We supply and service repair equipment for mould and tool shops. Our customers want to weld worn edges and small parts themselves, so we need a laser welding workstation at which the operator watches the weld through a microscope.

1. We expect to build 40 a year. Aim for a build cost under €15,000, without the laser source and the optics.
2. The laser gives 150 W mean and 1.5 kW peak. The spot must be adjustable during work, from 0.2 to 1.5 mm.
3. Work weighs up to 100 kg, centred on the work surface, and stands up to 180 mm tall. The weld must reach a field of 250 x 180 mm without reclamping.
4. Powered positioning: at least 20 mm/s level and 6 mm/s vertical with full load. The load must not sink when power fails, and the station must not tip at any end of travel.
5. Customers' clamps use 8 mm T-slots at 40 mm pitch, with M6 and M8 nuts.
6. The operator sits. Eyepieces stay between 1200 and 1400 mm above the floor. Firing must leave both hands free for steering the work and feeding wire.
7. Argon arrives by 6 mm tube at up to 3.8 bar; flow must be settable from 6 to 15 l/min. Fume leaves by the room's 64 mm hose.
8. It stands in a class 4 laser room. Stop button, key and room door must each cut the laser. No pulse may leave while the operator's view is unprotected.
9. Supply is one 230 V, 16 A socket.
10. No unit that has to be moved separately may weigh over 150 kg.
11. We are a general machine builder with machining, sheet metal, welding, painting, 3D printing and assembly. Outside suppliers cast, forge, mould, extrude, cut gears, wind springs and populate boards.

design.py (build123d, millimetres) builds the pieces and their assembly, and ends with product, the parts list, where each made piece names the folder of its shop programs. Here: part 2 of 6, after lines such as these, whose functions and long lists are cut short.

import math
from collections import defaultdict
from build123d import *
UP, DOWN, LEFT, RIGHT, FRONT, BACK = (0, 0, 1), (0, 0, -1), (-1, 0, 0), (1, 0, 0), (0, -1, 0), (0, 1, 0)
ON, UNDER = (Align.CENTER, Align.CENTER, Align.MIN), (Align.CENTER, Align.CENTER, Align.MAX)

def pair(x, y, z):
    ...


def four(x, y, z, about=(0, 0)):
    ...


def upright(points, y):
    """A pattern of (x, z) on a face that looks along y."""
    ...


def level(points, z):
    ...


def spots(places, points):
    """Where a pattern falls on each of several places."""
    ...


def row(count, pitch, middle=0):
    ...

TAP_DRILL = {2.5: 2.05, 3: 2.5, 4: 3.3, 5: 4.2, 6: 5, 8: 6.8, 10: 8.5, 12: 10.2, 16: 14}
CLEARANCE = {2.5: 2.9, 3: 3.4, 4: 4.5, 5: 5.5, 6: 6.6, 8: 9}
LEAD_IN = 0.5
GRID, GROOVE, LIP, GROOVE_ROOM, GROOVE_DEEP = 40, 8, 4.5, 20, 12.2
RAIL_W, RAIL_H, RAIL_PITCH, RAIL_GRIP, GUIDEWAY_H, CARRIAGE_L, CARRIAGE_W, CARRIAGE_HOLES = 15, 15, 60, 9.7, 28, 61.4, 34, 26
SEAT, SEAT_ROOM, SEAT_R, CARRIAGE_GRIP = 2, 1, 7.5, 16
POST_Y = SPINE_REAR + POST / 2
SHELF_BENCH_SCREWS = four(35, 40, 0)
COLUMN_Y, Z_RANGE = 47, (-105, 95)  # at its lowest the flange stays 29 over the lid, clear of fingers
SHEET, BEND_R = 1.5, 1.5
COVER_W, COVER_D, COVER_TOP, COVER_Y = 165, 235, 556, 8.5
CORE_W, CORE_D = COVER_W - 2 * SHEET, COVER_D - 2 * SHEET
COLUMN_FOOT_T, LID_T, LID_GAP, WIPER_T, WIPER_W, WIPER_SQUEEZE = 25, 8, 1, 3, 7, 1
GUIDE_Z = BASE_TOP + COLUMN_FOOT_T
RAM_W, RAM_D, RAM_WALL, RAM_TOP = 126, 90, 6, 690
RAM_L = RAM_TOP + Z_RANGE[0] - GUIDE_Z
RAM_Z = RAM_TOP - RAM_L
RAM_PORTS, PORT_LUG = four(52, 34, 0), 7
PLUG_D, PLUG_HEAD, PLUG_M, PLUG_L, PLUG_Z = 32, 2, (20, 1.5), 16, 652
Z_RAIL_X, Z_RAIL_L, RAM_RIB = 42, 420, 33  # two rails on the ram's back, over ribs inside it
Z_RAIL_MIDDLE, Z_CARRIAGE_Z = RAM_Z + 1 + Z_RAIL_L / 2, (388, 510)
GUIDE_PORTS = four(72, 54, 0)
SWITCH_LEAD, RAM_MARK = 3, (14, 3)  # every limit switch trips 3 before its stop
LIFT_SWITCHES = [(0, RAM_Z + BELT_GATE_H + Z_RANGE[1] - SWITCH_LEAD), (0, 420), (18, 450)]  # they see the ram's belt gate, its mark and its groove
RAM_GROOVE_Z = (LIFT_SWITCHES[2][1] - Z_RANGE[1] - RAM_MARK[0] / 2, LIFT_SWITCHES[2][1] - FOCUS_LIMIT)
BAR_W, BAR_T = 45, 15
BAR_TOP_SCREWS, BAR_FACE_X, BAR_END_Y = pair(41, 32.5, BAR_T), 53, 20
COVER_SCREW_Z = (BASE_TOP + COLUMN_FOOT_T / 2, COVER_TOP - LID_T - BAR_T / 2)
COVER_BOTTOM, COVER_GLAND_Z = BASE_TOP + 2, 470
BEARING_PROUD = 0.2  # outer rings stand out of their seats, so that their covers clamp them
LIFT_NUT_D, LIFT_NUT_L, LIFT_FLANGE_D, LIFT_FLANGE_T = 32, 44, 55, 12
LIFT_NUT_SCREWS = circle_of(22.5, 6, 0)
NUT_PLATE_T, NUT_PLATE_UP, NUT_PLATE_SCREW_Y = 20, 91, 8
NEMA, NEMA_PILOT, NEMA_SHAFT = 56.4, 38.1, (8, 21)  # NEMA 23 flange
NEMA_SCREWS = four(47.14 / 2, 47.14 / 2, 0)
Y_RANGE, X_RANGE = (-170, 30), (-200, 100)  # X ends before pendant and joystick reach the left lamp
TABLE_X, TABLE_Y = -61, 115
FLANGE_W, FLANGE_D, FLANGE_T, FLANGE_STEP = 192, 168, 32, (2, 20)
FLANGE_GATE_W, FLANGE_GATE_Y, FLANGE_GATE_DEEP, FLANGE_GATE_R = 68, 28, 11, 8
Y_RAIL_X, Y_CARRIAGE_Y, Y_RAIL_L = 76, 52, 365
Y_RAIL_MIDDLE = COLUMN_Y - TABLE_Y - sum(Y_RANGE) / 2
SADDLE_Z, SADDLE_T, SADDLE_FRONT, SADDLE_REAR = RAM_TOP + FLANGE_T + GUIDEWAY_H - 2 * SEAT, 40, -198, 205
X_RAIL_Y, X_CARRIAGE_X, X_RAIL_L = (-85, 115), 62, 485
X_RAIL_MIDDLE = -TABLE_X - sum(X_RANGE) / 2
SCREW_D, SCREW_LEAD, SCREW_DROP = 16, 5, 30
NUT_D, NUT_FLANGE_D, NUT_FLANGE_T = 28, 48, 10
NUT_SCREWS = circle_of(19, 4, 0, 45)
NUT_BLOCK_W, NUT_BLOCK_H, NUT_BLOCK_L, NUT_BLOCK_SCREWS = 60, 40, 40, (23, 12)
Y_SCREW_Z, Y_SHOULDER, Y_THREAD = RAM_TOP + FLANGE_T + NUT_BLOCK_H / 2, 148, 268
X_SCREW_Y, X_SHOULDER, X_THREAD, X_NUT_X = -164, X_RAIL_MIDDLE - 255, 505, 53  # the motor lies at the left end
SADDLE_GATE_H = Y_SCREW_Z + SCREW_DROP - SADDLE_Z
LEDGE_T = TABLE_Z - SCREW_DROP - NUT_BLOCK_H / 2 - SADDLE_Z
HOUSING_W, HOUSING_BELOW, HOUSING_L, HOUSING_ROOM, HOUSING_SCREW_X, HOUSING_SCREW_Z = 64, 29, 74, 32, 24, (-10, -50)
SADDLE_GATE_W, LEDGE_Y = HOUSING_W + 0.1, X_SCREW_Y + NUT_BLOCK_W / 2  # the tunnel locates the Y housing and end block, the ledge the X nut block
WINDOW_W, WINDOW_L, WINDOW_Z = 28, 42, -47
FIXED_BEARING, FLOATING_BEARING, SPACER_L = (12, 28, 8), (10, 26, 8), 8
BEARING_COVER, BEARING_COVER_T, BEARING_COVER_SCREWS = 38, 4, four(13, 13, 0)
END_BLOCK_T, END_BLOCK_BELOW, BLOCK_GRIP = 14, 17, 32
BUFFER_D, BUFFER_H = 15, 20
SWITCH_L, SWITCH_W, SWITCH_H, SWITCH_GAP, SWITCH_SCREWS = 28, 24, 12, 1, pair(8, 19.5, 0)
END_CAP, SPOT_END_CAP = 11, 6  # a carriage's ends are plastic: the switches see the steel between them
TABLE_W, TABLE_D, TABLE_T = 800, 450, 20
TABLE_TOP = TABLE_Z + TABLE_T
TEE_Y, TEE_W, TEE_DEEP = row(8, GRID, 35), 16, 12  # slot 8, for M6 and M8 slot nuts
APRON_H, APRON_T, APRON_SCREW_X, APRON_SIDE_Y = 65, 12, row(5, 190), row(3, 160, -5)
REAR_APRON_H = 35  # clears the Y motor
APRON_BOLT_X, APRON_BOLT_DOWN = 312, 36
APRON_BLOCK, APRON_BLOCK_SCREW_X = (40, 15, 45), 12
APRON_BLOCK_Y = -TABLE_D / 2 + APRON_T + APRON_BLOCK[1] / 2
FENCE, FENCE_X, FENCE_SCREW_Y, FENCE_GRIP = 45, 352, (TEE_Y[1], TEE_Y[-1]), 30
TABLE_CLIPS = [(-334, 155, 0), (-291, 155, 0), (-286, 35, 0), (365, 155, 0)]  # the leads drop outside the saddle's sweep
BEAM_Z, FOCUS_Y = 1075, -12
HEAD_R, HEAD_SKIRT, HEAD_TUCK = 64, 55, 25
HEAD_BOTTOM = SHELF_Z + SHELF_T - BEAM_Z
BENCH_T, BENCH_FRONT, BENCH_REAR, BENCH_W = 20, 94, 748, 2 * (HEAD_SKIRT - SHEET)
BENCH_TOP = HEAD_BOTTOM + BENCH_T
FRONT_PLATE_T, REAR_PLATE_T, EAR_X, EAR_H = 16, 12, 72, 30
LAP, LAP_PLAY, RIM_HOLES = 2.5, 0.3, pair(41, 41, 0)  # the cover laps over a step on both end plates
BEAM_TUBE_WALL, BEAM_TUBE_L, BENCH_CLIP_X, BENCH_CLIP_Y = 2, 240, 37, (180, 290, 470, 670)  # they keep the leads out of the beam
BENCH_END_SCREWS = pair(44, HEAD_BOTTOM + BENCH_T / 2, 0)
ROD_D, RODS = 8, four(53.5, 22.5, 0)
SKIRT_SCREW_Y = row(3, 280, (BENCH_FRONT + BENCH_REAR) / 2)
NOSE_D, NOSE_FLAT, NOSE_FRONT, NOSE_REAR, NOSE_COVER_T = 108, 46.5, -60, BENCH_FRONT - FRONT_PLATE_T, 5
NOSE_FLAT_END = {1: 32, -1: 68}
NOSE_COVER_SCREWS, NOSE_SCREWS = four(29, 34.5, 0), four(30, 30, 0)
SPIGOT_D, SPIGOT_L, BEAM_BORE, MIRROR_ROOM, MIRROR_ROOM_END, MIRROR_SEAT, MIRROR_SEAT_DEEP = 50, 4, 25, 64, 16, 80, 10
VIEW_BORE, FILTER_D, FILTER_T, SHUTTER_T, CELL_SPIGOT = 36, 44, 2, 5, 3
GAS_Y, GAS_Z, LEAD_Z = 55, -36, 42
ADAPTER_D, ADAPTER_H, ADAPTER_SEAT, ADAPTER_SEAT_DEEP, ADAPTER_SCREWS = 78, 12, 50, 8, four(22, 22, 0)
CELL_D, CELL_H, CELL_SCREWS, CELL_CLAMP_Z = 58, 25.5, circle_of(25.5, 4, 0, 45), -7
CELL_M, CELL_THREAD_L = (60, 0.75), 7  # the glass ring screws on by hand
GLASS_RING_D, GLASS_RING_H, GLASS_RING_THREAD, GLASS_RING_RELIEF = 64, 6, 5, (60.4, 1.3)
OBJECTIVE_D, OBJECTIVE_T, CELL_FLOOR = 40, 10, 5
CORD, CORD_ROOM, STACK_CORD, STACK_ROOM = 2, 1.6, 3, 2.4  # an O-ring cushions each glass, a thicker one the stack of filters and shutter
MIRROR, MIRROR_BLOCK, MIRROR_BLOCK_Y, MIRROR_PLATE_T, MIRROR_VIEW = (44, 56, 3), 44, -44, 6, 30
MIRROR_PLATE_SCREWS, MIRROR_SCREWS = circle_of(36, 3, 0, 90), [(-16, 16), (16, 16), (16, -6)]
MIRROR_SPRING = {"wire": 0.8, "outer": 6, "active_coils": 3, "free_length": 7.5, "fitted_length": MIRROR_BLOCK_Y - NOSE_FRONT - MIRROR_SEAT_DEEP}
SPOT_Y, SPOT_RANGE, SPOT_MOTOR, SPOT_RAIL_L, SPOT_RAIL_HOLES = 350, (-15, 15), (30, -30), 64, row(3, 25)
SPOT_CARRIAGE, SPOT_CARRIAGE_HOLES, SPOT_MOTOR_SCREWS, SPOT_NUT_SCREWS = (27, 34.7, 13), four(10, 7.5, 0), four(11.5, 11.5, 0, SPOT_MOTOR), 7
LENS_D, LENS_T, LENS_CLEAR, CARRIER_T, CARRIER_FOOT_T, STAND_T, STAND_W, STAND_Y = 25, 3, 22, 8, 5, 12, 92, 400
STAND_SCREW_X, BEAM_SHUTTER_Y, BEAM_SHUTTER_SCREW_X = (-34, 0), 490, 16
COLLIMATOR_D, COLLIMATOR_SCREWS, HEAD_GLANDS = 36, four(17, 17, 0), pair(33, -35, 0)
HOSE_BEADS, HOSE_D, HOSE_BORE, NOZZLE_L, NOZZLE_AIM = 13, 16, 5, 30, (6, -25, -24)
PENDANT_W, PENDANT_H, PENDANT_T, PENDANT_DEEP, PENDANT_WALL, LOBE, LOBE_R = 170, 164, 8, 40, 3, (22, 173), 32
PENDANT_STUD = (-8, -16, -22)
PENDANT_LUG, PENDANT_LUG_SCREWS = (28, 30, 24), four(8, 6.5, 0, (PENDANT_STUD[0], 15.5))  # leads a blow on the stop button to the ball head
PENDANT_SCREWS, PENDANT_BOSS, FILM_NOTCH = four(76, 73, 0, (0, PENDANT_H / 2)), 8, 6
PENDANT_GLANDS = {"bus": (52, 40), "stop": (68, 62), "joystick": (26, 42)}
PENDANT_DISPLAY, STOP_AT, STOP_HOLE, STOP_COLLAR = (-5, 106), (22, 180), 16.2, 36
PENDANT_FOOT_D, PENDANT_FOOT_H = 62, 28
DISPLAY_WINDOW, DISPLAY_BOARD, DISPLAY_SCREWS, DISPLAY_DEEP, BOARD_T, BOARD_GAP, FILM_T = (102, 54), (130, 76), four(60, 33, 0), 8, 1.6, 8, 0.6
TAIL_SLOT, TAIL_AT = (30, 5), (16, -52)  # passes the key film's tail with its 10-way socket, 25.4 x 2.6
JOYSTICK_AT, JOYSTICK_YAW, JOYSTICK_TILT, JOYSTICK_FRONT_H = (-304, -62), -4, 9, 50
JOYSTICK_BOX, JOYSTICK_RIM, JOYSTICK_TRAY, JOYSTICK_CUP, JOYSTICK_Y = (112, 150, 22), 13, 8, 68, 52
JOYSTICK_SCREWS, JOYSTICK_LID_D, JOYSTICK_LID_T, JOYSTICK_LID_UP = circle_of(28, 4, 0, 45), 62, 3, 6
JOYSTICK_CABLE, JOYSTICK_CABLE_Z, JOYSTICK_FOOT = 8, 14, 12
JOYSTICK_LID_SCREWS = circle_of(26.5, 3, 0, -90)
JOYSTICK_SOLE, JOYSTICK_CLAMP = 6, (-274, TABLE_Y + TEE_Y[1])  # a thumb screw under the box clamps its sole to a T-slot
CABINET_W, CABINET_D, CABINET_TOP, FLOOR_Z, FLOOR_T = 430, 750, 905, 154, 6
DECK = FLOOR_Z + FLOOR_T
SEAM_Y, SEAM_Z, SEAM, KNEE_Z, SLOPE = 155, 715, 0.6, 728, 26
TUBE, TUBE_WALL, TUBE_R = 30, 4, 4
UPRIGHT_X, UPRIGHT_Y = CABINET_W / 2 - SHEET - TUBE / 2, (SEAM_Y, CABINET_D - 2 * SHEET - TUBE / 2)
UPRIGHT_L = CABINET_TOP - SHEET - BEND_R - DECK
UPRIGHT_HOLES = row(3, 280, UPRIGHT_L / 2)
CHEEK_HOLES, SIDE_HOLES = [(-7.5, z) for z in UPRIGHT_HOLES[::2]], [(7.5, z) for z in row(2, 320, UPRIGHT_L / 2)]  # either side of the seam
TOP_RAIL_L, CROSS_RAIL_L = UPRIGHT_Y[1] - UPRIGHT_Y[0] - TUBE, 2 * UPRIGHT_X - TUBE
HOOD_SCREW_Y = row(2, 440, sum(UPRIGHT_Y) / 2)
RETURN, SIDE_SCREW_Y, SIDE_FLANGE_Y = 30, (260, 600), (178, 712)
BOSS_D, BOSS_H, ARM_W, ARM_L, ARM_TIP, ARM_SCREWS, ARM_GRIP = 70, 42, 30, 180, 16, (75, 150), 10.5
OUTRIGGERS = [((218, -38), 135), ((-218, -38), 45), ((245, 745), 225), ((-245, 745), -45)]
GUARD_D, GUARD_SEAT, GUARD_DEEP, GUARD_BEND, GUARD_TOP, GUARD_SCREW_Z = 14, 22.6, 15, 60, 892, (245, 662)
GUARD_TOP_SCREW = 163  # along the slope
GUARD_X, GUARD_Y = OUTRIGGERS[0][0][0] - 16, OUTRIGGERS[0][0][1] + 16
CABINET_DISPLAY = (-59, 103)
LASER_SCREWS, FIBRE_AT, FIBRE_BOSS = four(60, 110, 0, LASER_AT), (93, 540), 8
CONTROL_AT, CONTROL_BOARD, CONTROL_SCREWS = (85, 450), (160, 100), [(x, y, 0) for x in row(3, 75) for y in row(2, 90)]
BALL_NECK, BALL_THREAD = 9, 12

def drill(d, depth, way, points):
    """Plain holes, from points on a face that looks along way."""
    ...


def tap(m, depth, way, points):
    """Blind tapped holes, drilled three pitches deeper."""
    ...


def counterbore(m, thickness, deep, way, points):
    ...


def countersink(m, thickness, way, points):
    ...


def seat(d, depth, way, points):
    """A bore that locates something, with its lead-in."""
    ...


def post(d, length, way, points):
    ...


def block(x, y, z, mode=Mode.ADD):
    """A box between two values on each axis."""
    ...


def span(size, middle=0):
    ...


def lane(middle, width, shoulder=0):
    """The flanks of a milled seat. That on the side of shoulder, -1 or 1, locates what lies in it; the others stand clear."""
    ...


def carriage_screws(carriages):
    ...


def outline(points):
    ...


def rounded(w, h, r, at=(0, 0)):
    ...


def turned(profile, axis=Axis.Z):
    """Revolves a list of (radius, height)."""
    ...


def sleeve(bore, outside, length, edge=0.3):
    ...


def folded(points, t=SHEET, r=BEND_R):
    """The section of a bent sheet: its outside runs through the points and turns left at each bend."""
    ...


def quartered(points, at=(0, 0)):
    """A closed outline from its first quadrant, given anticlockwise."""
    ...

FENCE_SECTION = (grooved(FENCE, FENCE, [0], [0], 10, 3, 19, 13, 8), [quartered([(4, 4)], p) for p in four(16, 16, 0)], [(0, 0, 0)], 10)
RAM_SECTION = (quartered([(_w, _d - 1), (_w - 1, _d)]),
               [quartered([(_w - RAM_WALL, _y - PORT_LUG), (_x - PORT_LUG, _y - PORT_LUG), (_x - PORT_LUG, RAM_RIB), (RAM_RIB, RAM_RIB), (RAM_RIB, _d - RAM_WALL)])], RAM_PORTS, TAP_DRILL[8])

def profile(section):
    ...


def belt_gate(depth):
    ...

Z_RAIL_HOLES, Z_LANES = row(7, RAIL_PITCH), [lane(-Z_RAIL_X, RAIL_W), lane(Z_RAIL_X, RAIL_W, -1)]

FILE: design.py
def make_ram():
    with BuildPart() as ram:
        extrude(profile(RAM_SECTION), RAM_L, dir=UP)
        extrude(belt_gate(RAM_D), RAM_WALL, dir=FRONT, mode=Mode.SUBTRACT)
        drill(8, 24, UP, level(RAM_PORTS, RAM_L))
        drill(PLUG_M[0] + 0.2, RAM_WALL, FRONT, [(0, -RAM_D / 2, PLUG_Z - RAM_Z)])
        drill(PLUG_D, PLUG_HEAD, FRONT, [(0, -RAM_D / 2, PLUG_Z - RAM_Z)])
        for flanks in Z_LANES:
            block(flanks, (RAM_D / 2 - SEAT, RAM_D), (0, RAM_L), Mode.SUBTRACT)
        drill(4, RAM_D / 2 - RAM_RIB, BACK, [p for z in Z_RAIL_HOLES for p in pair(Z_RAIL_X, RAM_D / 2, Z_RAIL_MIDDLE - RAM_Z + z)])
        drill(*RAM_MARK, BACK, [(0, RAM_D / 2, LIFT_SWITCHES[1][1] - GUIDE_Z)])  # marks the lower limit; blind, so that it traps no finger
        with BuildSketch(Plane.XZ.offset(-RAM_D / 2)), Locations((LIFT_SWITCHES[2][0], sum(RAM_GROOVE_Z) / 2 - RAM_Z)):
            SlotOverall(RAM_GROOVE_Z[1] - RAM_GROOVE_Z[0], RAM_MARK[0], rotation=90)  # marks all that lies over the focus limit
        extrude(amount=RAM_MARK[1], mode=Mode.SUBTRACT)
        for s, way in ((-1, LEFT), (1, RIGHT)):
            countersink(6, RAM_WALL, way, [(s * RAM_W / 2, y, NUT_PLATE_UP + NUT_PLATE_T / 2) for y in span(2 * NUT_PLATE_SCREW_Y)])
    return ram.part


def make_nut_plate():
    w, d, y = RAM_W - 2 * RAM_WALL - 0.2, RAM_D - 2 * RAM_WALL - 1, RAM_PORTS[-1][1]
    with BuildPart() as plate:
        with BuildSketch():
            add(outline(quartered([(w / 2, y - PORT_LUG - 6), (RAM_RIB + 1, y - PORT_LUG - 2), (RAM_RIB - 7, d / 2)])))
            fillet(vertices(), 8)
        extrude(amount=NUT_PLATE_T)
        seat(LIFT_NUT_D + 0.1, NUT_PLATE_T, DOWN, [(0, 0, 0)])
        drill(6, NUT_PLATE_T, DOWN, LIFT_NUT_SCREWS)
        for s, way in ((-1, LEFT), (1, RIGHT)):
            tap(6, 16, way, [(s * w / 2, v, NUT_PLATE_T / 2) for v in span(2 * NUT_PLATE_SCREW_Y)])
    return plate.part


LID_SCREWS = [(x, COVER_Y + s * (CORE_D / 2 - y), LID_T) for s in (-1, 1) for x, y, _ in BAR_TOP_SCREWS]


def round_the_ram(gap, rail_gap, r):
    with BuildSketch() as shape:
        RectangleRounded(RAM_W + 2 * gap, RAM_D + 2 * gap, r)
        with Locations(*pair(Z_RAIL_X, RAM_D / 2 - SEAT, 0)):
            RectangleRounded(RAIL_W + 2 * rail_gap, 2 * (RAIL_H + rail_gap), r)
    return shape.sketch


def make_column_lid():
    with BuildPart() as lid:
        extrude(rounded(CORE_W, CORE_D, 3, (0, COVER_Y)), LID_T)
        extrude(round_the_ram(LID_GAP, LID_GAP + 0.5, 3.5), LID_T, mode=Mode.SUBTRACT)
        extrude(round_the_ram(WIPER_W, WIPER_W, 8), WIPER_T, mode=Mode.SUBTRACT)
        drill(CLEARANCE[6], LID_T, DOWN, GUIDE_PORTS)
        countersink(5, LID_T, UP, LID_SCREWS)
    return lid.part


def make_wiper():
    with BuildPart() as wiper:
        extrude(round_the_ram(WIPER_W, WIPER_W, 8), WIPER_T)
        extrude(round_the_ram(-WIPER_SQUEEZE, -WIPER_SQUEEZE / 2, 1), WIPER_T, mode=Mode.SUBTRACT)
    return wiper.part


def make_cover_bar():
    with BuildPart() as bar:
        extrude(rounded(CORE_W, BAR_W, 3, (0, BAR_W / 2)), BAR_T)
        drill(5, BAR_T, UP, BAR_TOP_SCREWS)
        tap(5, 11, FRONT, pair(BAR_FACE_X, 0, BAR_T / 2))
        tap(5, 11, RIGHT, [(CORE_W / 2, BAR_END_Y, BAR_T / 2)])
    return bar.part


COVER_FACE_SCREWS = pair(BAR_FACE_X - 12, -COVER_D / 2, COVER_SCREW_Z[0]) + pair(BAR_FACE_X, -COVER_D / 2, COVER_SCREW_Z[1])
COVER_SIDE_SCREWS = [(-COVER_W / 2, CORE_D / 2 - BAR_END_Y - 20, COVER_SCREW_Z[0]), (-COVER_W / 2, CORE_D / 2 - BAR_END_Y, COVER_SCREW_Z[1])]


def make_column_front_cover():
    section = folded([(-COVER_W / 2, COVER_D / 2), (-COVER_W / 2, -COVER_D / 2), (CORE_W / 2 - 0.3, -COVER_D / 2)])
    with BuildPart() as cover:
        extrude(Plane.XY.offset(COVER_BOTTOM) * section, COVER_TOP - COVER_BOTTOM, dir=UP)
        drill(CLEARANCE[5], SHEET, FRONT, COVER_FACE_SCREWS)
        drill(CLEARANCE[5], SHEET, LEFT, COVER_SIDE_SCREWS)
    return cover.part


def make_column_rear_cover():
    with BuildPart() as cover:
        add(make_column_front_cover())
        drill(20.2, SHEET, FRONT, [(0, -COVER_D / 2, COVER_GLAND_Z)])
    return cover.part


# ---------------------------------------------------------------- cross slide and table
Y_CARRIAGES = four(Y_RAIL_X, Y_CARRIAGE_Y, 0)
X_CARRIAGES = [p for y in X_RAIL_Y for p in pair(X_CARRIAGE_X, y, 0)]
Y_RAIL_HOLES, X_RAIL_HOLES = row(6, RAIL_PITCH), row(8, RAIL_PITCH)
Y_STROKE_END = (Y_RANGE[1] - Y_RANGE[0]) / 2 + Y_CARRIAGE_Y + CARRIAGE_L / 2
X_STROKE_END = (X_RANGE[1] - X_RANGE[0]) / 2 + X_CARRIAGE_X + CARRIAGE_L / 2
Y_BUFFERS = [(-Y_RAIL_X, y, SEAT) for y in span(2 * Y_STROKE_END + BUFFER_D, Y_RAIL_MIDDLE)]
X_BUFFERS = [(x, X_RAIL_Y[1], SEAT) for x in span(2 * X_STROKE_END + BUFFER_D, X_RAIL_MIDDLE)]
Y_SWITCHES = [Location(Plane((-Y_RAIL_X + CARRIAGE_W / 2 + SWITCH_GAP, y, 0), x_dir=BACK, z_dir=DOWN)) for y in span(2 * (Y_STROKE_END - END_CAP - SWITCH_LEAD), Y_RAIL_MIDDLE)]
X_SWITCHES = [Location(Plane((x, X_RAIL_Y[0] - CARRIAGE_W / 2 - SWITCH_GAP, 0), x_dir=RIGHT, z_dir=DOWN)) for x in span(2 * (X_STROKE_END - END_CAP - SWITCH_LEAD), X_RAIL_MIDDLE)]
Y_SEAT_X, Y_LANES = (RAM_PORTS[-1][0], Y_RAIL_X + CARRIAGE_W / 2), [lane(-Y_RAIL_X, RAIL_W), lane(Y_RAIL_X, RAIL_W, -1)]
X_CARRIAGE_LANES = [lane(X_RAIL_Y[0], CARRIAGE_W, 1), lane(X_RAIL_Y[1], CARRIAGE_W, -1)]  # the saddle's two sets of shoulders set X square to Y
X_LANES, X_LANE_L = [lane(X_RAIL_Y[0], RAIL_W, 1), lane(X_RAIL_Y[1], RAIL_W)], X_RAIL_L + 4 * BUFFER_D
FLANGE_CLIPS = pair(70, FLANGE_D / 2, FLANGE_T / 2)


def drive_screws(thread):
    """Where housing and end block are screwed on, across the screw and along it from its shoulder."""
    return [(x, z) for z in (*HOUSING_SCREW_Z, thread + END_BLOCK_T / 2) for x in span(2 * HOUSING_SCREW_X)]


def make_ram_flange():
    with BuildPart() as flange:
        extrude(rounded(FLANGE_W, FLANGE_D, 2), FLANGE_T)
        extrude(Plane.XY.offset(FLANGE_T) * rounded(FLANGE_GATE_W, FLANGE_D, FLANGE_GATE_R, (0, FLANGE_GATE_Y + FLANGE_D / 2)), -FLANGE_GATE_DEEP, mode=Mode.SUBTRACT)
        block(span(FLANGE_W), (-FLANGE_D, FLANGE_STEP[0] - FLANGE_D / 2), (FLANGE_STEP[1], FLANGE_T), Mode.SUBTRACT)
        for s in (-1, 1):
            block([s * x for x in Y_SEAT_X], span(FLANGE_D), (FLANGE_T - SEAT, FLANGE_T), Mode.SUBTRACT)  # the shoulders lie outside
        counterbore(8, FLANGE_T, 12, UP, level(RAM_PORTS, FLANGE_T))
        counterbore(4, FLANGE_T, FLANGE_T - SEAT - CARRIAGE_GRIP, DOWN, carriage_screws(Y_CARRIAGES))
        tap(5, 13, UP, four(*NUT_BLOCK_SCREWS, FLANGE_T))
        tap(4, 9, BACK, FLANGE_CLIPS)
    return flange.part


def make_saddle():
    web = SADDLE_T - SADDLE_GATE_H
    with BuildPart() as saddle:
        block(span(FLANGE_W), (SADDLE_FRONT, SADDLE_REAR), (0, SADDLE_T))
        block(span(SADDLE_GATE_W), (SADDLE_FRONT, SADDLE_REAR), (0, SADDLE_GATE_H), Mode.SUBTRACT)  # tunnel for the Y screw
        block(span(FLANGE_W), (SADDLE_FRONT, LEDGE_Y), (LEDGE_T, SADDLE_T), Mode.SUBTRACT)  # ledge under the X screw
        for flanks in Y_LANES:
            block(flanks, (SADDLE_FRONT, SADDLE_REAR), (0, SEAT), Mode.SUBTRACT)
        for flanks in X_CARRIAGE_LANES:
            block(span(FLANGE_W), flanks, (SADDLE_T - SEAT, SADDLE_T), Mode.SUBTRACT)
        tap(4, 9, DOWN, [p for y in Y_RAIL_HOLES for p in pair(Y_RAIL_X, y + Y_RAIL_MIDDLE, SEAT) if p[1] > LEDGE_Y])
        drill(4, LEDGE_T, DOWN, pair(Y_RAIL_X, Y_RAIL_HOLES[0] + Y_RAIL_MIDDLE, 0))
        drill(6, LEDGE_T, DOWN, Y_BUFFERS[:1])
        tap(6, 10, DOWN, Y_BUFFERS[1:])
        drill(3, LEDGE_T, DOWN, spots(Y_SWITCHES[:1], SWITCH_SCREWS))
        tap(3, 9, DOWN, spots(Y_SWITCHES[1:], SWITCH_SCREWS))
        counterbore(4, SADDLE_T, SADDLE_T - SEAT - CARRIAGE_GRIP, DOWN, carriage_screws(X_CARRIAGES))
        drill(5, web, UP, [(x, Y_SHOULDER - z, SADDLE_T) for x, z in drive_screws(Y_THREAD)])
        drill(10, web, UP, four(*NUT_BLOCK_SCREWS, SADDLE_T, (0, COLUMN_Y - TABLE_Y)))  # the driver reaches the Y nut block
        drill(5, LEDGE_T, DOWN, four(*NUT_BLOCK_SCREWS[::-1], 0, (X_NUT_X, X_SCREW_Y)))
    return saddle.part


def make_motor_housing():
    bore, deep = FIXED_BEARING[1], 2 * FIXED_BEARING[2]
    with BuildPart() as housing:
        block(span(HOUSING_W), (-HOUSING_BELOW, SCREW_DROP), (-HOUSING_L, -BEARING_PROUD))
        seat(bore, deep - BEARING_PROUD, UP, [(0, 0, -BEARING_PROUD)])
        drill(bore - 4, deep + 4, UP, [(0, 0, 0)])
        drill(HOUSING_ROOM, HOUSING_L - deep - 4, DOWN, [(0, 0, -HOUSING_L)])
        seat(NEMA_PILOT + 0.1, 3, DOWN, [(0, 0, -HOUSING_L)])
        extrude(Plane.XZ * rounded(WINDOW_W, WINDOW_L, 7, (0, WINDOW_Z)), HOUSING_BELOW, mode=Mode.SUBTRACT)  # reaches coupling and lock nut
        tap(4, 10, UP, level(BEARING_COVER_SCREWS, -BEARING_PROUD))
        tap(5, 12, DOWN, level(NEMA_SCREWS, -HOUSING_L))
        counterbore(5, HOUSING_BELOW + SCREW_DROP, HOUSING_BELOW + SCREW_DROP - BLOCK_GRIP, FRONT, upright(drive_screws(0)[:4], -HOUSING_BELOW))
    return housing.part


def make_bearing_cover():
    with BuildPart() as cover:
        extrude(rounded(BEARING_COVER, BEARING_COVER, 4), BEARING_COVER_T)
        drill(FIXED_BEARING[1] - 5, BEARING_COVER_T, DOWN, [(0, 0, 0)])
        drill(CLEARANCE[4], BEARING_COVER_T, DOWN, BEARING_COVER_SCREWS)
    return cover.part


def make_end_block():
    high = END_BLOCK_BELOW + SCREW_DROP
    with BuildPart() as end:
        block(span(HOUSING_W), (-END_BLOCK_BELOW, SCREW_DROP), (0, END_BLOCK_T))
        seat(FLOATING_BEARING[1], END_BLOCK_T, UP, [(0, 0, END_BLOCK_T)])  # open: the outer ring floats
        counterbore(5, high, high - BLOCK_GRIP, FRONT, pair(HOUSING_SCREW_X, -END_BLOCK_BELOW, END_BLOCK_T / 2))
    return end.part


def make_nut_block():
    with BuildPart() as holder:
        Box(NUT_BLOCK_W, NUT_BLOCK_H, NUT_BLOCK_L, align=ON)
        seat(NUT_D + 0.05, NUT_BLOCK_L, DOWN, [(0, 0, 0)])
        tap(5, 13, DOWN, NUT_SCREWS)
        counterbore(5, NUT_BLOCK_H, NUT_BLOCK_H - BLOCK_GRIP, BACK, upright(four(*NUT_BLOCK_SCREWS, 0, (0, NUT_BLOCK_L / 2)), NUT_BLOCK_H / 2))
    return holder.part


SPACER_PROFILE = sleeve(FIXED_BEARING[0] + 0.1, 17, SPACER_L)


def make_bearing_spacer():
    with BuildPart() as spacer:
        turned(SPACER_PROFILE)
    return spacer.part


APRON_SCREWS = [(x, y, TABLE_T) for y in span(TABLE_D - APRON_T) for x in APRON_SCREW_X] + [(x, y, TABLE_T) for x in span(TABLE_W - APRON_T) for y in APRON_SIDE_Y]
APRON_BLOCKS = pair(APRON_BOLT_X, APRON_BLOCK_Y, 0)


def make_table():
    with BuildPart() as table:
        Box(TABLE_W, TABLE_D, TABLE_T, align=ON)
        with BuildSketch(Plane.YZ):
            with Locations(*[(y, TABLE_T) for y in TEE_Y]):
                Rectangle(GROOVE, 2 * LIP)
            with Locations(*[(y, TABLE_T - (LIP + TEE_DEEP) / 2) for y in TEE_Y]):
                Rectangle(TEE_W, TEE_DEEP - LIP)
        extrude(amount=TABLE_W / 2, both=True, mode=Mode.SUBTRACT)
        counterbore(4, TABLE_T, 5, UP, APRON_SCREWS)
        for low, high in X_LANES:
            extrude(rounded(X_LANE_L, high - low, SEAT_R, (X_RAIL_MIDDLE, (low + high) / 2)), SEAT, mode=Mode.SUBTRACT)
        tap(4, 9, DOWN, [(x + X_RAIL_MIDDLE, y, SEAT) for y in X_RAIL_Y for x in X_RAIL_HOLES] + TABLE_CLIPS)
        tap(6, 10, DOWN, X_BUFFERS)
        tap(3, 9, DOWN, spots(X_SWITCHES, SWITCH_SCREWS))
        tap(5, 12, DOWN, [(X_SHOULDER + z, X_SCREW_Y + x, 0) for x, z in drive_screws(X_THREAD)] + spots(map(Pos, APRON_BLOCKS), pair(APRON_BLOCK_SCREW_X, 0, 0)))
    return table.part


def apron(length, height, screws):
    with BuildPart() as bar:
        Box(length, APRON_T, height, align=UNDER)
        tap(4, 12, UP, [(x, 0, 0) for x in screws])
    return bar.part


def make_front_apron():
    with BuildPart() as front:
        add(apron(TABLE_W, APRON_H, APRON_SCREW_X))
        counterbore(6, APRON_T, 6.5, FRONT, pair(APRON_BOLT_X, -APRON_T / 2, -APRON_BOLT_DOWN))
    return front.part


def make_rear_apron():
    return apron(TABLE_W, REAR_APRON_H, APRON_SCREW_X)


def make_side_apron():
    return apron(TABLE_D - 2 * APRON_T, APRON_H, APRON_SIDE_Y)


def make_apron_block():
    _, deep, high = APRON_BLOCK
    with BuildPart() as holder:
        Box(*APRON_BLOCK, align=UNDER)
        drill(CLEARANCE[5], high, UP, pair(APRON_BLOCK_SCREW_X, 0, 0))
        drill(6, deep, FRONT, [(0, -deep / 2, -APRON_BOLT_DOWN)])
    return holder.part


def make_fence():
    with BuildPart() as fence:
        extrude(profile(FENCE_SECTION), TABLE_D, dir=UP)
        counterbore(6, FENCE, FENCE - FENCE_GRIP, BACK, [(0, FENCE / 2, TABLE_D / 2 - y) for y in FENCE_SCREW_Y])
    return fence.part


# ---------------------------------------------------------------- head
def head_outline(inset=0):
    """Round over the beam, with straight skirts beside the bench."""
    r, skirt, tuck = HEAD_R - inset, HEAD_SKIRT - inset, math.radians(HEAD_TUCK)
    x, y = r * math.cos(tuck), -r * math.sin(tuck)
    waist = y - (x - skirt) / math.tan(tuck)
    with BuildSketch() as shape:
        with BuildLine():
            Polyline((-x, y), (-skirt, waist), (-skirt, HEAD_BOTTOM), (skirt, HEAD_BOTTOM), (skirt, waist), (x, y))
            ThreePointArc((x, y), (0, r), (-x, y))
        make_face()
        fillet([v for v in shape.vertices() if abs(v.Y - waist) < 1e-6], 8 + inset)
    return shape.sketch


SPOT_STROKE_END = SPOT_RANGE[1] + SPOT_CARRIAGE[1] / 2
SPOT_BUFFERS = [(0, y, BENCH_TOP) for y in span(2 * SPOT_STROKE_END + BUFFER_D, SPOT_Y)]
SPOT_SWITCH = Location(Plane((-SPOT_CARRIAGE[0] / 2 - SWITCH_GAP, SPOT_Y - SPOT_STROKE_END + SPOT_END_CAP + SWITCH_LEAD, BENCH_TOP), x_dir=BACK, z_dir=UP))
STAND_SCREWS = [(x, STAND_Y + STAND_T / 2, HEAD_BOTTOM) for x in STAND_SCREW_X]
BENCH_CLIPS = {way: [(way[0] * BENCH_CLIP_X, y, BENCH_TOP) for y in BENCH_CLIP_Y] for way in (LEFT, RIGHT)}
BEAM_SHUTTER_SCREWS = pair(BEAM_SHUTTER_SCREW_X, BEAM_SHUTTER_Y, HEAD_BOTTOM)


def make_bench():
    with BuildPart() as bench:
        block(span(BENCH_W), (BENCH_FRONT, BENCH_REAR), (HEAD_BOTTOM, BENCH_TOP))
        tap(3, 9, UP, [(0, SPOT_Y + y, BENCH_TOP) for y in SPOT_RAIL_HOLES] + spots([SPOT_SWITCH], SWITCH_SCREWS))
        tap(6, 10, UP, SPOT_BUFFERS)
        tap(4, 10, UP, BENCH_CLIPS[LEFT] + BENCH_CLIPS[RIGHT])
        counterbore(5, BENCH_T, 6, DOWN, STAND_SCREWS + BEAM_SHUTTER_SCREWS)
        drill(6, BENCH_T, DOWN, [(x, POST_Y + y, HEAD_BOTTOM) for x, y, _ in SHELF_BENCH_SCREWS])
        tap(6, 18, FRONT, upright(BENCH_END_SCREWS, BENCH_FRONT))
        tap(6, 18, BACK, upright(BENCH_END_SCREWS, BENCH_REAR))
        for s, way in ((-1, LEFT), (1, RIGHT)):
            tap(4, 11, way, [(s * BENCH_W / 2, y, HEAD_BOTTOM + BENCH_T / 2) for y in SKIRT_SCREW_Y])
    return bench.part


def make_front_plate():
    t = FRONT_PLATE_T
    with BuildPart() as plate:
        with BuildSketch(Plane.XY.offset(LAP)) as shape:
            add(head_outline())
            Rectangle(2 * EAR_X, EAR_H)  # ears for the lamps
            fillet([v for v in shape.vertices() if abs(abs(v.Y) - EAR_H / 2) < 1e-6 and abs(v.X) < EAR_X - 1], 5.5)
        extrude(amount=t - LAP)
        extrude(head_outline(SHEET + LAP_PLAY), LAP, dir=UP)
        seat(SPIGOT_D + 0.05, t, UP, [(0, 0, t)])
        drill(SPIGOT_D + 0.4, t - SPIGOT_L, DOWN, [(0, 0, 0)])  # the beam tube is glued in
        drill(2.8, 6, UP, level(RIM_HOLES, t))
        counterbore(6, t, 7, UP, level(BENCH_END_SCREWS, t))
        counterbore(4, t, 5, UP, level(RODS, t))
        drill(CLEARANCE[5], t, DOWN, NOSE_SCREWS)
        drill(13, t, DOWN, [(0, GAS_Z, 0)])
        drill(CLEARANCE[5], t, DOWN, [(0, LEAD_Z, 0)])
        for s, way in ((-1, LEFT), (1, RIGHT)):
            drill(8, 11, way, [(s * EAR_X, 0, t / 2)])  # M8 x 1
            drill(7, 22, way, [(s * EAR_X, 0, t / 2)])
        drill(5, t / 2, DOWN, pair(EAR_X - 18, 0, 0))  # the lamps' leads turn inward
    return plate.part


def make_rear_plate():
    t = REAR_PLATE_T
    with BuildPart() as plate:
        extrude(Plane.XY.offset(LAP) * head_outline(), t - LAP, dir=UP)
        extrude(head_outline(SHEET + LAP_PLAY), LAP, dir=UP)
        seat(COLLIMATOR_D + 0.05, t, UP, [(0, 0, t)])
        counterbore(6, t, 3, UP, level(BENCH_END_SCREWS, t))
        counterbore(4, t, 1, UP, level(RODS, t))
        drill(4, t, DOWN, COLLIMATOR_SCREWS)
        drill(16, t, DOWN, HEAD_GLANDS)  # M16 x 1.5
    return plate.part

def make_tie_rod():
    with BuildPart() as rod:
        Cylinder(ROD_D / 2, BENCH_REAR - BENCH_FRONT, align=ON)
        tap(4, 12, DOWN, [(0, 0, 0)])
        tap(4, 12, UP, [(0, 0, BENCH_REAR - BENCH_FRONT)])
    return rod.part


def make_beam_tube():
    return make_ring(SPIGOT_D - 2 * BEAM_TUBE_WALL, SPIGOT_D, BEAM_TUBE_L)


def make_head_cover():
    length = BENCH_REAR - BENCH_FRONT + 2 * LAP - SEAM
    with BuildPart() as cover:
        with BuildSketch(Plane.XZ.offset(LAP - BENCH_FRONT - SEAM / 2)):
            add(head_outline())
            add(head_outline(SHEET), mode=Mode.SUBTRACT)
        extrude(amount=length, dir=BACK)
        for s, way in ((-1, LEFT), (1, RIGHT)):
            drill(CLEARANCE[4], SHEET, way, [(s * HEAD_SKIRT, y, HEAD_BOTTOM + BENCH_T / 2) for y in SKIRT_SCREW_Y])
    return cover.part


NOSE_PROFILE = [
    (MIRROR_SEAT / 2 + LEAD_IN, NOSE_FRONT), (NOSE_D / 2, NOSE_FRONT), (NOSE_D / 2, NOSE_REAR), (SPIGOT_D / 2, NOSE_REAR), (SPIGOT_D / 2, NOSE_REAR + SPIGOT_L - LEAD_IN),
    (SPIGOT_D / 2 - LEAD_IN, NOSE_REAR + SPIGOT_L), (BEAM_BORE / 2, NOSE_REAR + SPIGOT_L), (BEAM_BORE / 2, MIRROR_ROOM_END), (MIRROR_ROOM / 2, MIRROR_ROOM_END),
    (MIRROR_ROOM / 2, NOSE_FRONT + MIRROR_SEAT_DEEP), (MIRROR_SEAT / 2, NOSE_FRONT + MIRROR_SEAT_DEEP), (MIRROR_SEAT / 2, NOSE_FRONT + LEAD_IN)]


def make_nose():
    top, bottom = (0, FOCUS_Y, NOSE_FLAT), (0, FOCUS_Y, -NOSE_FLAT)
    with BuildPart() as nose:
        turned(NOSE_PROFILE, Axis.Y)
        for s, end in NOSE_FLAT_END.items():
            block(span(NOSE_D), (NOSE_FRONT, end), (s * NOSE_FLAT, s * NOSE_D), Mode.SUBTRACT)
        drill(VIEW_BORE, 2 * NOSE_FLAT, UP, [top])
        seat(FILTER_D + 0.2, STACK_ROOM + 2 * FILTER_T + SHUTTER_T, UP, [top])
        seat(FILTER_D + 0.05, CELL_SPIGOT, DOWN, [bottom])
        tap(4, 9, UP, spots([Pos(top)], ADAPTER_SCREWS))
        tap(3, 8, DOWN, spots([Pos(bottom)], CELL_SCREWS))
        tap(4, 10, FRONT, upright(NOSE_COVER_SCREWS, NOSE_FRONT))
        tap(3, 8, FRONT, upright(MIRROR_PLATE_SCREWS, NOSE_FRONT + MIRROR_SEAT_DEEP))
        tap(5, 12, BACK, upright(NOSE_SCREWS, NOSE_REAR))
        drill(10, 8, DOWN, [(0, GAS_Y, -NOSE_FLAT)])  # argon: out by M10 x 1, in by M5
        drill(9, 14, DOWN, [(0, GAS_Y, -NOSE_FLAT)])
        drill(5, 8, BACK, [(0, NOSE_REAR, GAS_Z)])
        drill(TAP_DRILL[5], NOSE_REAR - GAS_Y, BACK, [(0, NOSE_REAR, GAS_Z)])
        drill(7, NOSE_REAR - FOCUS_Y - VIEW_BORE / 2, BACK, [(0, NOSE_REAR, LEAD_Z)])  # the view shutter's lead
    return nose.part


def make_nose_cover():
    with BuildPart() as cover:
        with BuildSketch():
            Circle(NOSE_D / 2)
            Rectangle(NOSE_D, 2 * NOSE_FLAT, mode=Mode.INTERSECT)
        extrude(amount=NOSE_COVER_T)
        countersink(4, NOSE_COVER_T, UP, level(NOSE_COVER_SCREWS, NOSE_COVER_T))
    return cover.part


ADAPTER_PROFILE = [(VIEW_BORE / 2, 0), (ADAPTER_D / 2 - 0.5, 0), (ADAPTER_D / 2, 0.5), (ADAPTER_D / 2, ADAPTER_H - 0.5), (ADAPTER_D / 2 - 0.5, ADAPTER_H), (ADAPTER_SEAT / 2 + LEAD_IN, ADAPTER_H),
                   (ADAPTER_SEAT / 2, ADAPTER_H - LEAD_IN), (ADAPTER_SEAT / 2, ADAPTER_H - ADAPTER_SEAT_DEEP), (VIEW_BORE / 2, ADAPTER_H - ADAPTER_SEAT_DEEP)]
ADAPTER_SET_Z = ADAPTER_H - ADAPTER_SEAT_DEEP / 2
CELL_PROFILE = [(VIEW_BORE / 2, -CELL_H), (CELL_M[0] / 2 - 0.6, -CELL_H), (CELL_M[0] / 2, 0.6 - CELL_H), (CELL_M[0] / 2, CELL_THREAD_L - CELL_H), (CELL_D / 2, CELL_THREAD_L + 1 - CELL_H),
                (CELL_D / 2, 0), (FILTER_D / 2, 0), (FILTER_D / 2, CELL_SPIGOT - 0.7), (FILTER_D / 2 - LEAD_IN, CELL_SPIGOT - 0.2),
                (OBJECTIVE_D / 2 + 0.05, CELL_SPIGOT - 0.2), (OBJECTIVE_D / 2 + 0.05, CELL_FLOOR - CELL_H), (VIEW_BORE / 2, CELL_FLOOR - CELL_H)]
LENS_RING_L = CELL_H + CELL_SPIGOT - CELL_FLOOR - OBJECTIVE_T - CORD_ROOM
LENS_RING_PROFILE = sleeve(VIEW_BORE, OBJECTIVE_D - 0.1, LENS_RING_L)
GLASS_RING_PROFILE = [(VIEW_BORE / 2 + 1, -GLASS_RING_H), (GLASS_RING_D / 2 - 0.5, -GLASS_RING_H), (GLASS_RING_D / 2, 0.5 - GLASS_RING_H), (GLASS_RING_D / 2, GLASS_RING_THREAD - 0.5),
                      (GLASS_RING_D / 2 - 0.5, GLASS_RING_THREAD), (CELL_M[0] / 2, GLASS_RING_THREAD), *((d / 2, GLASS_RING_RELIEF[1]) for d in (CELL_M[0], GLASS_RING_RELIEF[0])),
                      (GLASS_RING_RELIEF[0] / 2, 0), (FILTER_D / 2 + 0.1, 0), (FILTER_D / 2 + 0.1, -FILTER_T - CORD_ROOM), (VIEW_BORE / 2 + 1, -FILTER_T - CORD_ROOM)]
NOZZLE_M, NOZZLE_THREAD, NOZZLE_RELIEF = (8, 1), 10, (6.4, 2)
NOZZLE_PROFILE = [(2, NOZZLE_L), (3, NOZZLE_L), (7, 8), (7, 0), (NOZZLE_RELIEF[0] / 2, 0), (NOZZLE_RELIEF[0] / 2, -NOZZLE_RELIEF[1]), (NOZZLE_M[0] / 2, -NOZZLE_RELIEF[1]),
                  (NOZZLE_M[0] / 2, 0.7 - NOZZLE_THREAD), (3.3, -NOZZLE_THREAD), (2, -NOZZLE_THREAD)]


def make_scope_adapter():
    with BuildPart() as adapter:
        turned(ADAPTER_PROFILE)
        counterbore(4, ADAPTER_H, 6, UP, level(ADAPTER_SCREWS, ADAPTER_H))
        drill(4, (ADAPTER_D - ADAPTER_SEAT) / 2 + 1, FRONT, [(0, -ADAPTER_D / 2, ADAPTER_SET_Z)])
    return adapter.part


def make_objective_cell():
    with BuildPart() as cell:
        turned(CELL_PROFILE)
        counterbore(3, CELL_H, 6, DOWN, level(CELL_SCREWS, -CELL_H))
        drill(3, (CELL_D - OBJECTIVE_D) / 2 + 1, RIGHT, [(CELL_D / 2, 0, CELL_CLAMP_Z)])
    return cell.part


def make_lens_ring():
    with BuildPart() as ring:
        turned(LENS_RING_PROFILE)
    return ring.part


def make_glass_ring():
    """A knurled cap: the spatter glass lies in it, and comes off with it."""
    with BuildPart() as ring:
        turned(GLASS_RING_PROFILE)
    return ring.part


def make_gas_nozzle():
    with BuildPart() as nozzle:
        turned(NOZZLE_PROFILE)
    return nozzle.part


def make_mirror_plate():
    with BuildPart() as plate:
        Cylinder(MIRROR_SEAT / 2 - 0.2, MIRROR_PLATE_T, align=ON)
        drill(CLEARANCE[3], MIRROR_PLATE_T, DOWN, MIRROR_PLATE_SCREWS + level(MIRROR_SCREWS, 0))
    return plate.part


def make_mirror_block():
    half, slope = MIRROR_BLOCK / 2, FOCUS_Y - MIRROR[2] * math.sqrt(2)
    with BuildPart() as wedge:
        extrude(Plane.YZ * outline([(MIRROR_BLOCK_Y, -half), (slope - half, -half), (slope + half, half), (MIRROR_BLOCK_Y, half)]), half, both=True)
        drill(MIRROR_VIEW, MIRROR_BLOCK, UP, [(0, FOCUS_Y, half)])
        tap(3, 10, FRONT, upright(MIRROR_SCREWS, MIRROR_BLOCK_Y))
    return wedge.part


def make_mirror_spring():
    with BuildPart() as spring:
        Cylinder(MIRROR_SPRING["outer"] / 2, MIRROR_SPRING["fitted_length"], align=ON)
        Hole(MIRROR_SPRING["outer"] / 2 - MIRROR_SPRING["wire"])
    return spring.part


def make_lens_stand():
    with BuildPart() as stand:
        with BuildSketch() as shape:
            Polygon((-STAND_W / 2, BENCH_TOP), (STAND_W / 2, BENCH_TOP), (STAND_W / 2, -10), (15, 20), (-15, 20), (-STAND_W / 2, -30), align=None)
            fillet([v for v in shape.vertices() if v.Y > BENCH_TOP], 6)
        extrude(amount=STAND_T)
        seat(LENS_D + 0.1, LENS_T + 1, UP, [(0, 0, STAND_T)])
        drill(LENS_CLEAR, STAND_T, DOWN, [(0, 0, 0)])
        drill(22.1, STAND_T, DOWN, [(*SPOT_MOTOR, 0)])  # NEMA 11 pilot
        drill(CLEARANCE[2.5], STAND_T, DOWN, SPOT_MOTOR_SCREWS)
        tap(5, 13, FRONT, [(x, BENCH_TOP, STAND_T / 2) for x in STAND_SCREW_X])
    return stand.part


CARRIER_BASE = BENCH_TOP + SPOT_CARRIAGE[2]


def make_lens_carrier():
    t, rim, (x, y) = CARRIER_T, LENS_D / 2 + 4.5, SPOT_MOTOR
    with BuildPart() as carrier:
        with BuildSketch() as shape:
            Polygon((-rim, CARRIER_BASE), (x + 12, CARRIER_BASE), (x + 12, y + 12), (rim - 5, rim), (-rim, rim), align=None)
            fillet([v for v in shape.vertices() if v.Y > CARRIER_BASE], 6)
        extrude(amount=t / 2, both=True)
        block(span(SPOT_CARRIAGE[0]), (CARRIER_BASE, CARRIER_BASE + CARRIER_FOOT_T), span(24))
        seat(LENS_D + 0.1, LENS_T + 1, UP, [(0, 0, t / 2)])
        drill(LENS_CLEAR, t, UP, [(0, 0, t / 2)])
        drill(8.2, t, UP, [(x, y, t / 2)])
        drill(3, t, UP, [(u, y, t / 2) for u in span(2 * SPOT_NUT_SCREWS, x)])
        drill(CLEARANCE[3], CARRIER_FOOT_T, FRONT, upright(SPOT_CARRIAGE_HOLES, CARRIER_BASE))
    return carrier.part


# ---------------------------------------------------------------- pendant and joystick
def pendant_outline(inset=0):
    with BuildSketch() as shape:
        with Locations((0, PENDANT_H / 2)):
            RectangleRounded(PENDANT_W - 2 * inset, PENDANT_H - 2 * inset, 9 - inset)
        with Locations(LOBE):
            Circle(LOBE_R - inset)
        fillet([v for v in shape.vertices() if abs(v.Y - PENDANT_H + inset) < 1e-6 and abs(v.X - LOBE[0]) < LOBE_R], 7 + inset)
    return shape.sketch


def make_pendant_front():
    x, y = PENDANT_DISPLAY
    with BuildPart() as front:
        extrude(pendant_outline(), PENDANT_T, dir=DOWN)
        extrude(rounded(*DISPLAY_WINDOW, 3.5, PENDANT_DISPLAY), -PENDANT_T, mode=Mode.SUBTRACT)
        extrude(rounded(*TAIL_SLOT, 2.4, (x + TAIL_AT[0], y + TAIL_AT[1])), -PENDANT_T, mode=Mode.SUBTRACT)
        drill(STOP_HOLE, PENDANT_T, UP, [(*STOP_AT, 0)])
        drill(30, PENDANT_T - 3, DOWN, [(*STOP_AT, -PENDANT_T)])
        drill(3, PENDANT_T, UP, spots([Pos(x, y)], DISPLAY_SCREWS))
        countersink(3, PENDANT_T, UP, PENDANT_SCREWS)
        countersink(4, PENDANT_T, UP, PENDANT_LUG_SCREWS)
    return front.part


def make_pendant_lug():
    (w, length, high), (x, _, z) = PENDANT_LUG, PENDANT_STUD
    with BuildPart() as lug:
        block(span(w, x), (0, length), (-PENDANT_T - high, -PENDANT_T))
        tap(4, 9.5, UP, level(PENDANT_LUG_SCREWS, -PENDANT_T))
        tap(8, BALL_THREAD + 2, FRONT, [(x, 0, z)])
    return lug.part


def make_pendant_shell():
    deep, (w, _, high) = PENDANT_DEEP - PENDANT_T, PENDANT_LUG
    with BuildPart() as shell:
        extrude(Plane.XY.offset(-PENDANT_T) * pendant_outline(), deep, dir=DOWN)
        fillet(shell.edges().group_by(Axis.Z)[0], 3)
        extrude(Plane.XY.offset(-PENDANT_T) * pendant_outline(PENDANT_WALL), deep - PENDANT_WALL, dir=DOWN, mode=Mode.SUBTRACT)
        post(13, deep - 1, DOWN, level(PENDANT_SCREWS, -PENDANT_T))
        block(span(w + 1, PENDANT_STUD[0]), (0, PENDANT_WALL), (-PENDANT_T - high - 0.5, -PENDANT_T), Mode.SUBTRACT)  # notch for the lug
        drill(CLEARANCE[3], deep, UP, level(PENDANT_SCREWS, -PENDANT_T))
        with BuildSketch(Plane.XY.offset(-PENDANT_DEEP)), Locations(*PENDANT_SCREWS):
            RegularPolygon(2.95, 6, major_radius=False)  # holds an M3 nut
        extrude(amount=deep - PENDANT_BOSS, mode=Mode.SUBTRACT)
        drill(12.3, PENDANT_WALL, DOWN, level(PENDANT_GLANDS.values(), -PENDANT_DEEP))
    return shell.part


PENDANT_FOOT_PROFILE = [(CLEARANCE[8] / 2, 0), (PENDANT_FOOT_D / 2 - 1, 0), (PENDANT_FOOT_D / 2, 1), (PENDANT_FOOT_D / 2, 12), (PENDANT_FOOT_D / 2 - 2, 12), (PENDANT_FOOT_D / 2 - 2, 15),
                        (PENDANT_FOOT_D / 2 - 4, 20), (15, PENDANT_FOOT_H), (CLEARANCE[8] / 2, PENDANT_FOOT_H)]


def make_pendant_foot():
    with BuildPart() as foot:
        turned(PENDANT_FOOT_PROFILE)
    return foot.part


JOYSTICK = Location((*JOYSTICK_AT, TABLE_TOP), (0, 0, JOYSTICK_YAW))
JOYSTICK_TOP = Location((0, 0, JOYSTICK_FRONT_H), (JOYSTICK_TILT, 0, 0))
JOYSTICK_SEAT = JOYSTICK_TOP * Pos(0, JOYSTICK_Y, -JOYSTICK_TRAY)


def make_joystick_case():
    (w, d, t), top, way = JOYSTICK_BOX, Plane(JOYSTICK_TOP), tuple(Plane(JOYSTICK_TOP).z_dir)
    y = JOYSTICK_SEAT.position.Y
    with BuildPart() as case:
        extrude(top * rounded(w, d, 5, (0, d / 2)), -t)
        fillet(case.faces().sort_by(Axis(top.origin, way))[-1].edges(), 2)
        with Locations((0, y, 0)):
            Cylinder(JOYSTICK_CUP / 2, JOYSTICK_FRONT_H - 10, align=ON)
        extrude(rounded(w - 6, JOYSTICK_FOOT, 3, (0, d - 10)), JOYSTICK_FRONT_H + 6)  # rear foot
        block((0, JOYSTICK_CUP / 2 - 1), (y, d - 10), (0, JOYSTICK_SOLE))
        drill(CLEARANCE[6], JOYSTICK_SOLE, DOWN, spots([JOYSTICK.inverse()], [(*JOYSTICK_CLAMP, TABLE_TOP)]))
        post(JOYSTICK_CABLE + 7, d - 10 - y, BACK, [(0, y, JOYSTICK_CABLE_Z)])  # cable duct
        extrude(top * rounded(w - 2 * JOYSTICK_RIM, d - 2 * JOYSTICK_RIM, 5, (0, d / 2)), -JOYSTICK_TRAY, mode=Mode.SUBTRACT)
        drill(46, JOYSTICK_FRONT_H - 12, DOWN, [(0, y, 0)])
        drill(JOYSTICK_LID_D + 0.8, JOYSTICK_LID_UP, DOWN, [(0, y, 0)])
        drill(35, 20, way, [JOYSTICK_SEAT.position])
        drill(2.2, 10, way, spots([JOYSTICK_SEAT], JOYSTICK_SCREWS))
        drill(2.2, 10, DOWN, spots([Pos(0, y, JOYSTICK_LID_UP)], JOYSTICK_LID_SCREWS))
        drill(JOYSTICK_CABLE, d - y, BACK, [(0, d, JOYSTICK_CABLE_Z)])
        drill(JOYSTICK_CABLE + 3, d - 10 - JOYSTICK_FOOT / 2 - y, FRONT, [(0, y, JOYSTICK_CABLE_Z)])
    return case.part


def make_joystick_lid():
    with BuildPart() as lid:
        Cylinder(JOYSTICK_LID_D / 2, JOYSTICK_LID_T, align=UNDER)
        drill(3.2, JOYSTICK_LID_T, UP, JOYSTICK_LID_SCREWS)
    return lid.part


def make_panel_board():
    with BuildPart() as board:
        Box(*DISPLAY_BOARD, BOARD_T, align=ON)
        drill(3.2, BOARD_T, DOWN, DISPLAY_SCREWS)
    return board.part


def make_control_board():
    with BuildPart() as board:
        Box(*CONTROL_BOARD, BOARD_T, align=ON)
        drill(3.2, BOARD_T, DOWN, CONTROL_SCREWS)
    return board.part


# ---------------------------------------------------------------- cabinet
HALF_W, BEND = CABINET_W / 2, SHEET + BEND_R
OUTRIGGER_PLACES = [Location((*at, FLOOR_Z), (0, 0, turn)) for at, turn in OUTRIGGERS]
SIDE_SCREWS = [p for y in SIDE_SCREW_Y for p in pair(HALF_W - 17, y, FLOOR_Z)]
PANEL_SCREWS = [(x, DECK + z) for z in UPRIGHT_HOLES for x in span(2 * UPRIGHT_X)]
SLOPE_PLANE = Plane((0, 0, KNEE_Z), x_dir=RIGHT, z_dir=(0, -math.cos(math.radians(SLOPE)), math.sin(math.radians(SLOPE))))
CABINET_PANEL, OFF_SLOPE = Location(SLOPE_PLANE) * Pos(*CABINET_DISPLAY), tuple(SLOPE_PLANE.z_dir)
GUARD_SCREWS = {FRONT: [p for z in GUARD_SCREW_Z for p in pair(GUARD_X, 0, z)], OFF_SLOPE: spots([Location(SLOPE_PLANE)], pair(GUARD_X, GUARD_TOP_SCREW, 0))}


def by_the_seam(s, holes):
    return [(s * HALF_W, SEAM_Y + y, DECK + z) for y, z in holes]


def make_cabinet_floor():
    with BuildPart() as floor:
        extrude(Plane.XY.offset(FLOOR_Z) * rounded(CABINET_W, CABINET_D, 3, (0, CABINET_D / 2)), FLOOR_T)
        drill(6, FLOOR_T, DOWN, spots(OUTRIGGER_PLACES, [(x, 0, 0) for x in ARM_SCREWS]))
        drill(CLEARANCE[6], FLOOR_T, DOWN, level(LASER_SCREWS, FLOOR_Z))
        drill(CLEARANCE[5], FLOOR_T, DOWN, SIDE_SCREWS)
    return floor.part


def square_tube(length):
    with BuildPart() as tube:
        with BuildSketch():
            RectangleRounded(TUBE, TUBE, TUBE_R)
            Rectangle(TUBE - 2 * TUBE_WALL, TUBE - 2 * TUBE_WALL, mode=Mode.SUBTRACT)
        extrude(amount=length)
    return tube.part


def make_upright():
    with BuildPart() as tube:
        add(square_tube(UPRIGHT_L))
        drill(4, TUBE_WALL, BACK, [(0, TUBE / 2, z) for z in UPRIGHT_HOLES])
        drill(4, TUBE_WALL, RIGHT, [(TUBE / 2, y, z) for y, z in CHEEK_HOLES + SIDE_HOLES])
    return tube.part


def make_top_rail():
    with BuildPart() as tube:
        add(square_tube(TOP_RAIL_L))
        drill(4, TUBE_WALL, BACK, [(0, TUBE / 2, UPRIGHT_Y[1] - TUBE / 2 - y) for y in HOOD_SCREW_Y])
    return tube.part


def make_cross_rail():
    return square_tube(CROSS_RAIL_L)


ARM_SLOPE = [(BOSS_D / 2 + 8, -BOSS_H), (ARM_L, -ARM_TIP)]


def make_outrigger():
    with BuildPart() as arm:
        with BuildSketch() as shape:
            Circle(BOSS_D / 2)
            Rectangle(ARM_L, ARM_W, align=(Align.MIN, Align.CENTER))
            fillet([v for v in shape.vertices() if 0 < v.X < BOSS_D / 2 and abs(v.Y) > 1], 10)
        extrude(amount=-BOSS_H)
        extrude(Plane.XZ * outline([*ARM_SLOPE, (ARM_L, -BOSS_H)]), BOSS_D / 2, both=True, mode=Mode.SUBTRACT)
        tap(12, 24, DOWN, [(0, 0, -BOSS_H)])
        counterbore(6, BOSS_H, BOSS_H - ARM_GRIP, DOWN, [(x, 0, -BOSS_H) for x in ARM_SCREWS])
        drill(GUARD_D + 0.5, GUARD_DEEP, UP, [(GUARD_SEAT, 0, 0)])
    return arm.part


GUARD_KNEE = KNEE_Z - GUARD_Y * math.tan(math.radians(SLOPE / 2))
GUARD_PATH = [(0, 0, FLOOR_Z - GUARD_DEEP), (0, 0, GUARD_KNEE), (0, (GUARD_TOP - GUARD_KNEE) * math.tan(math.radians(SLOPE)), GUARD_TOP)]
GUARD_SPACER_L = -GUARD_Y - GUARD_D / 2
GUARD_SPACER_PROFILE = sleeve(5.3, 10, GUARD_SPACER_L)


def make_guard_bar():
    with BuildPart() as bar:
        with BuildLine() as path:
            FilletPolyline(*GUARD_PATH, radius=GUARD_BEND)
        with BuildSketch(Plane.XY.offset(GUARD_PATH[0][2])):
            Circle(GUARD_D / 2)
        sweep(path=path.line)
        for way, points in GUARD_SCREWS.items():
            tap(5, 9, -Vector(way), [Vector(0, y - GUARD_Y, z) + Vector(way) * GUARD_SPACER_L for _, y, z in points[::2]])
    return bar.part


def make_guard_spacer():
    with BuildPart() as spacer:
        turned(GUARD_SPACER_PROFILE)
    return spacer.part
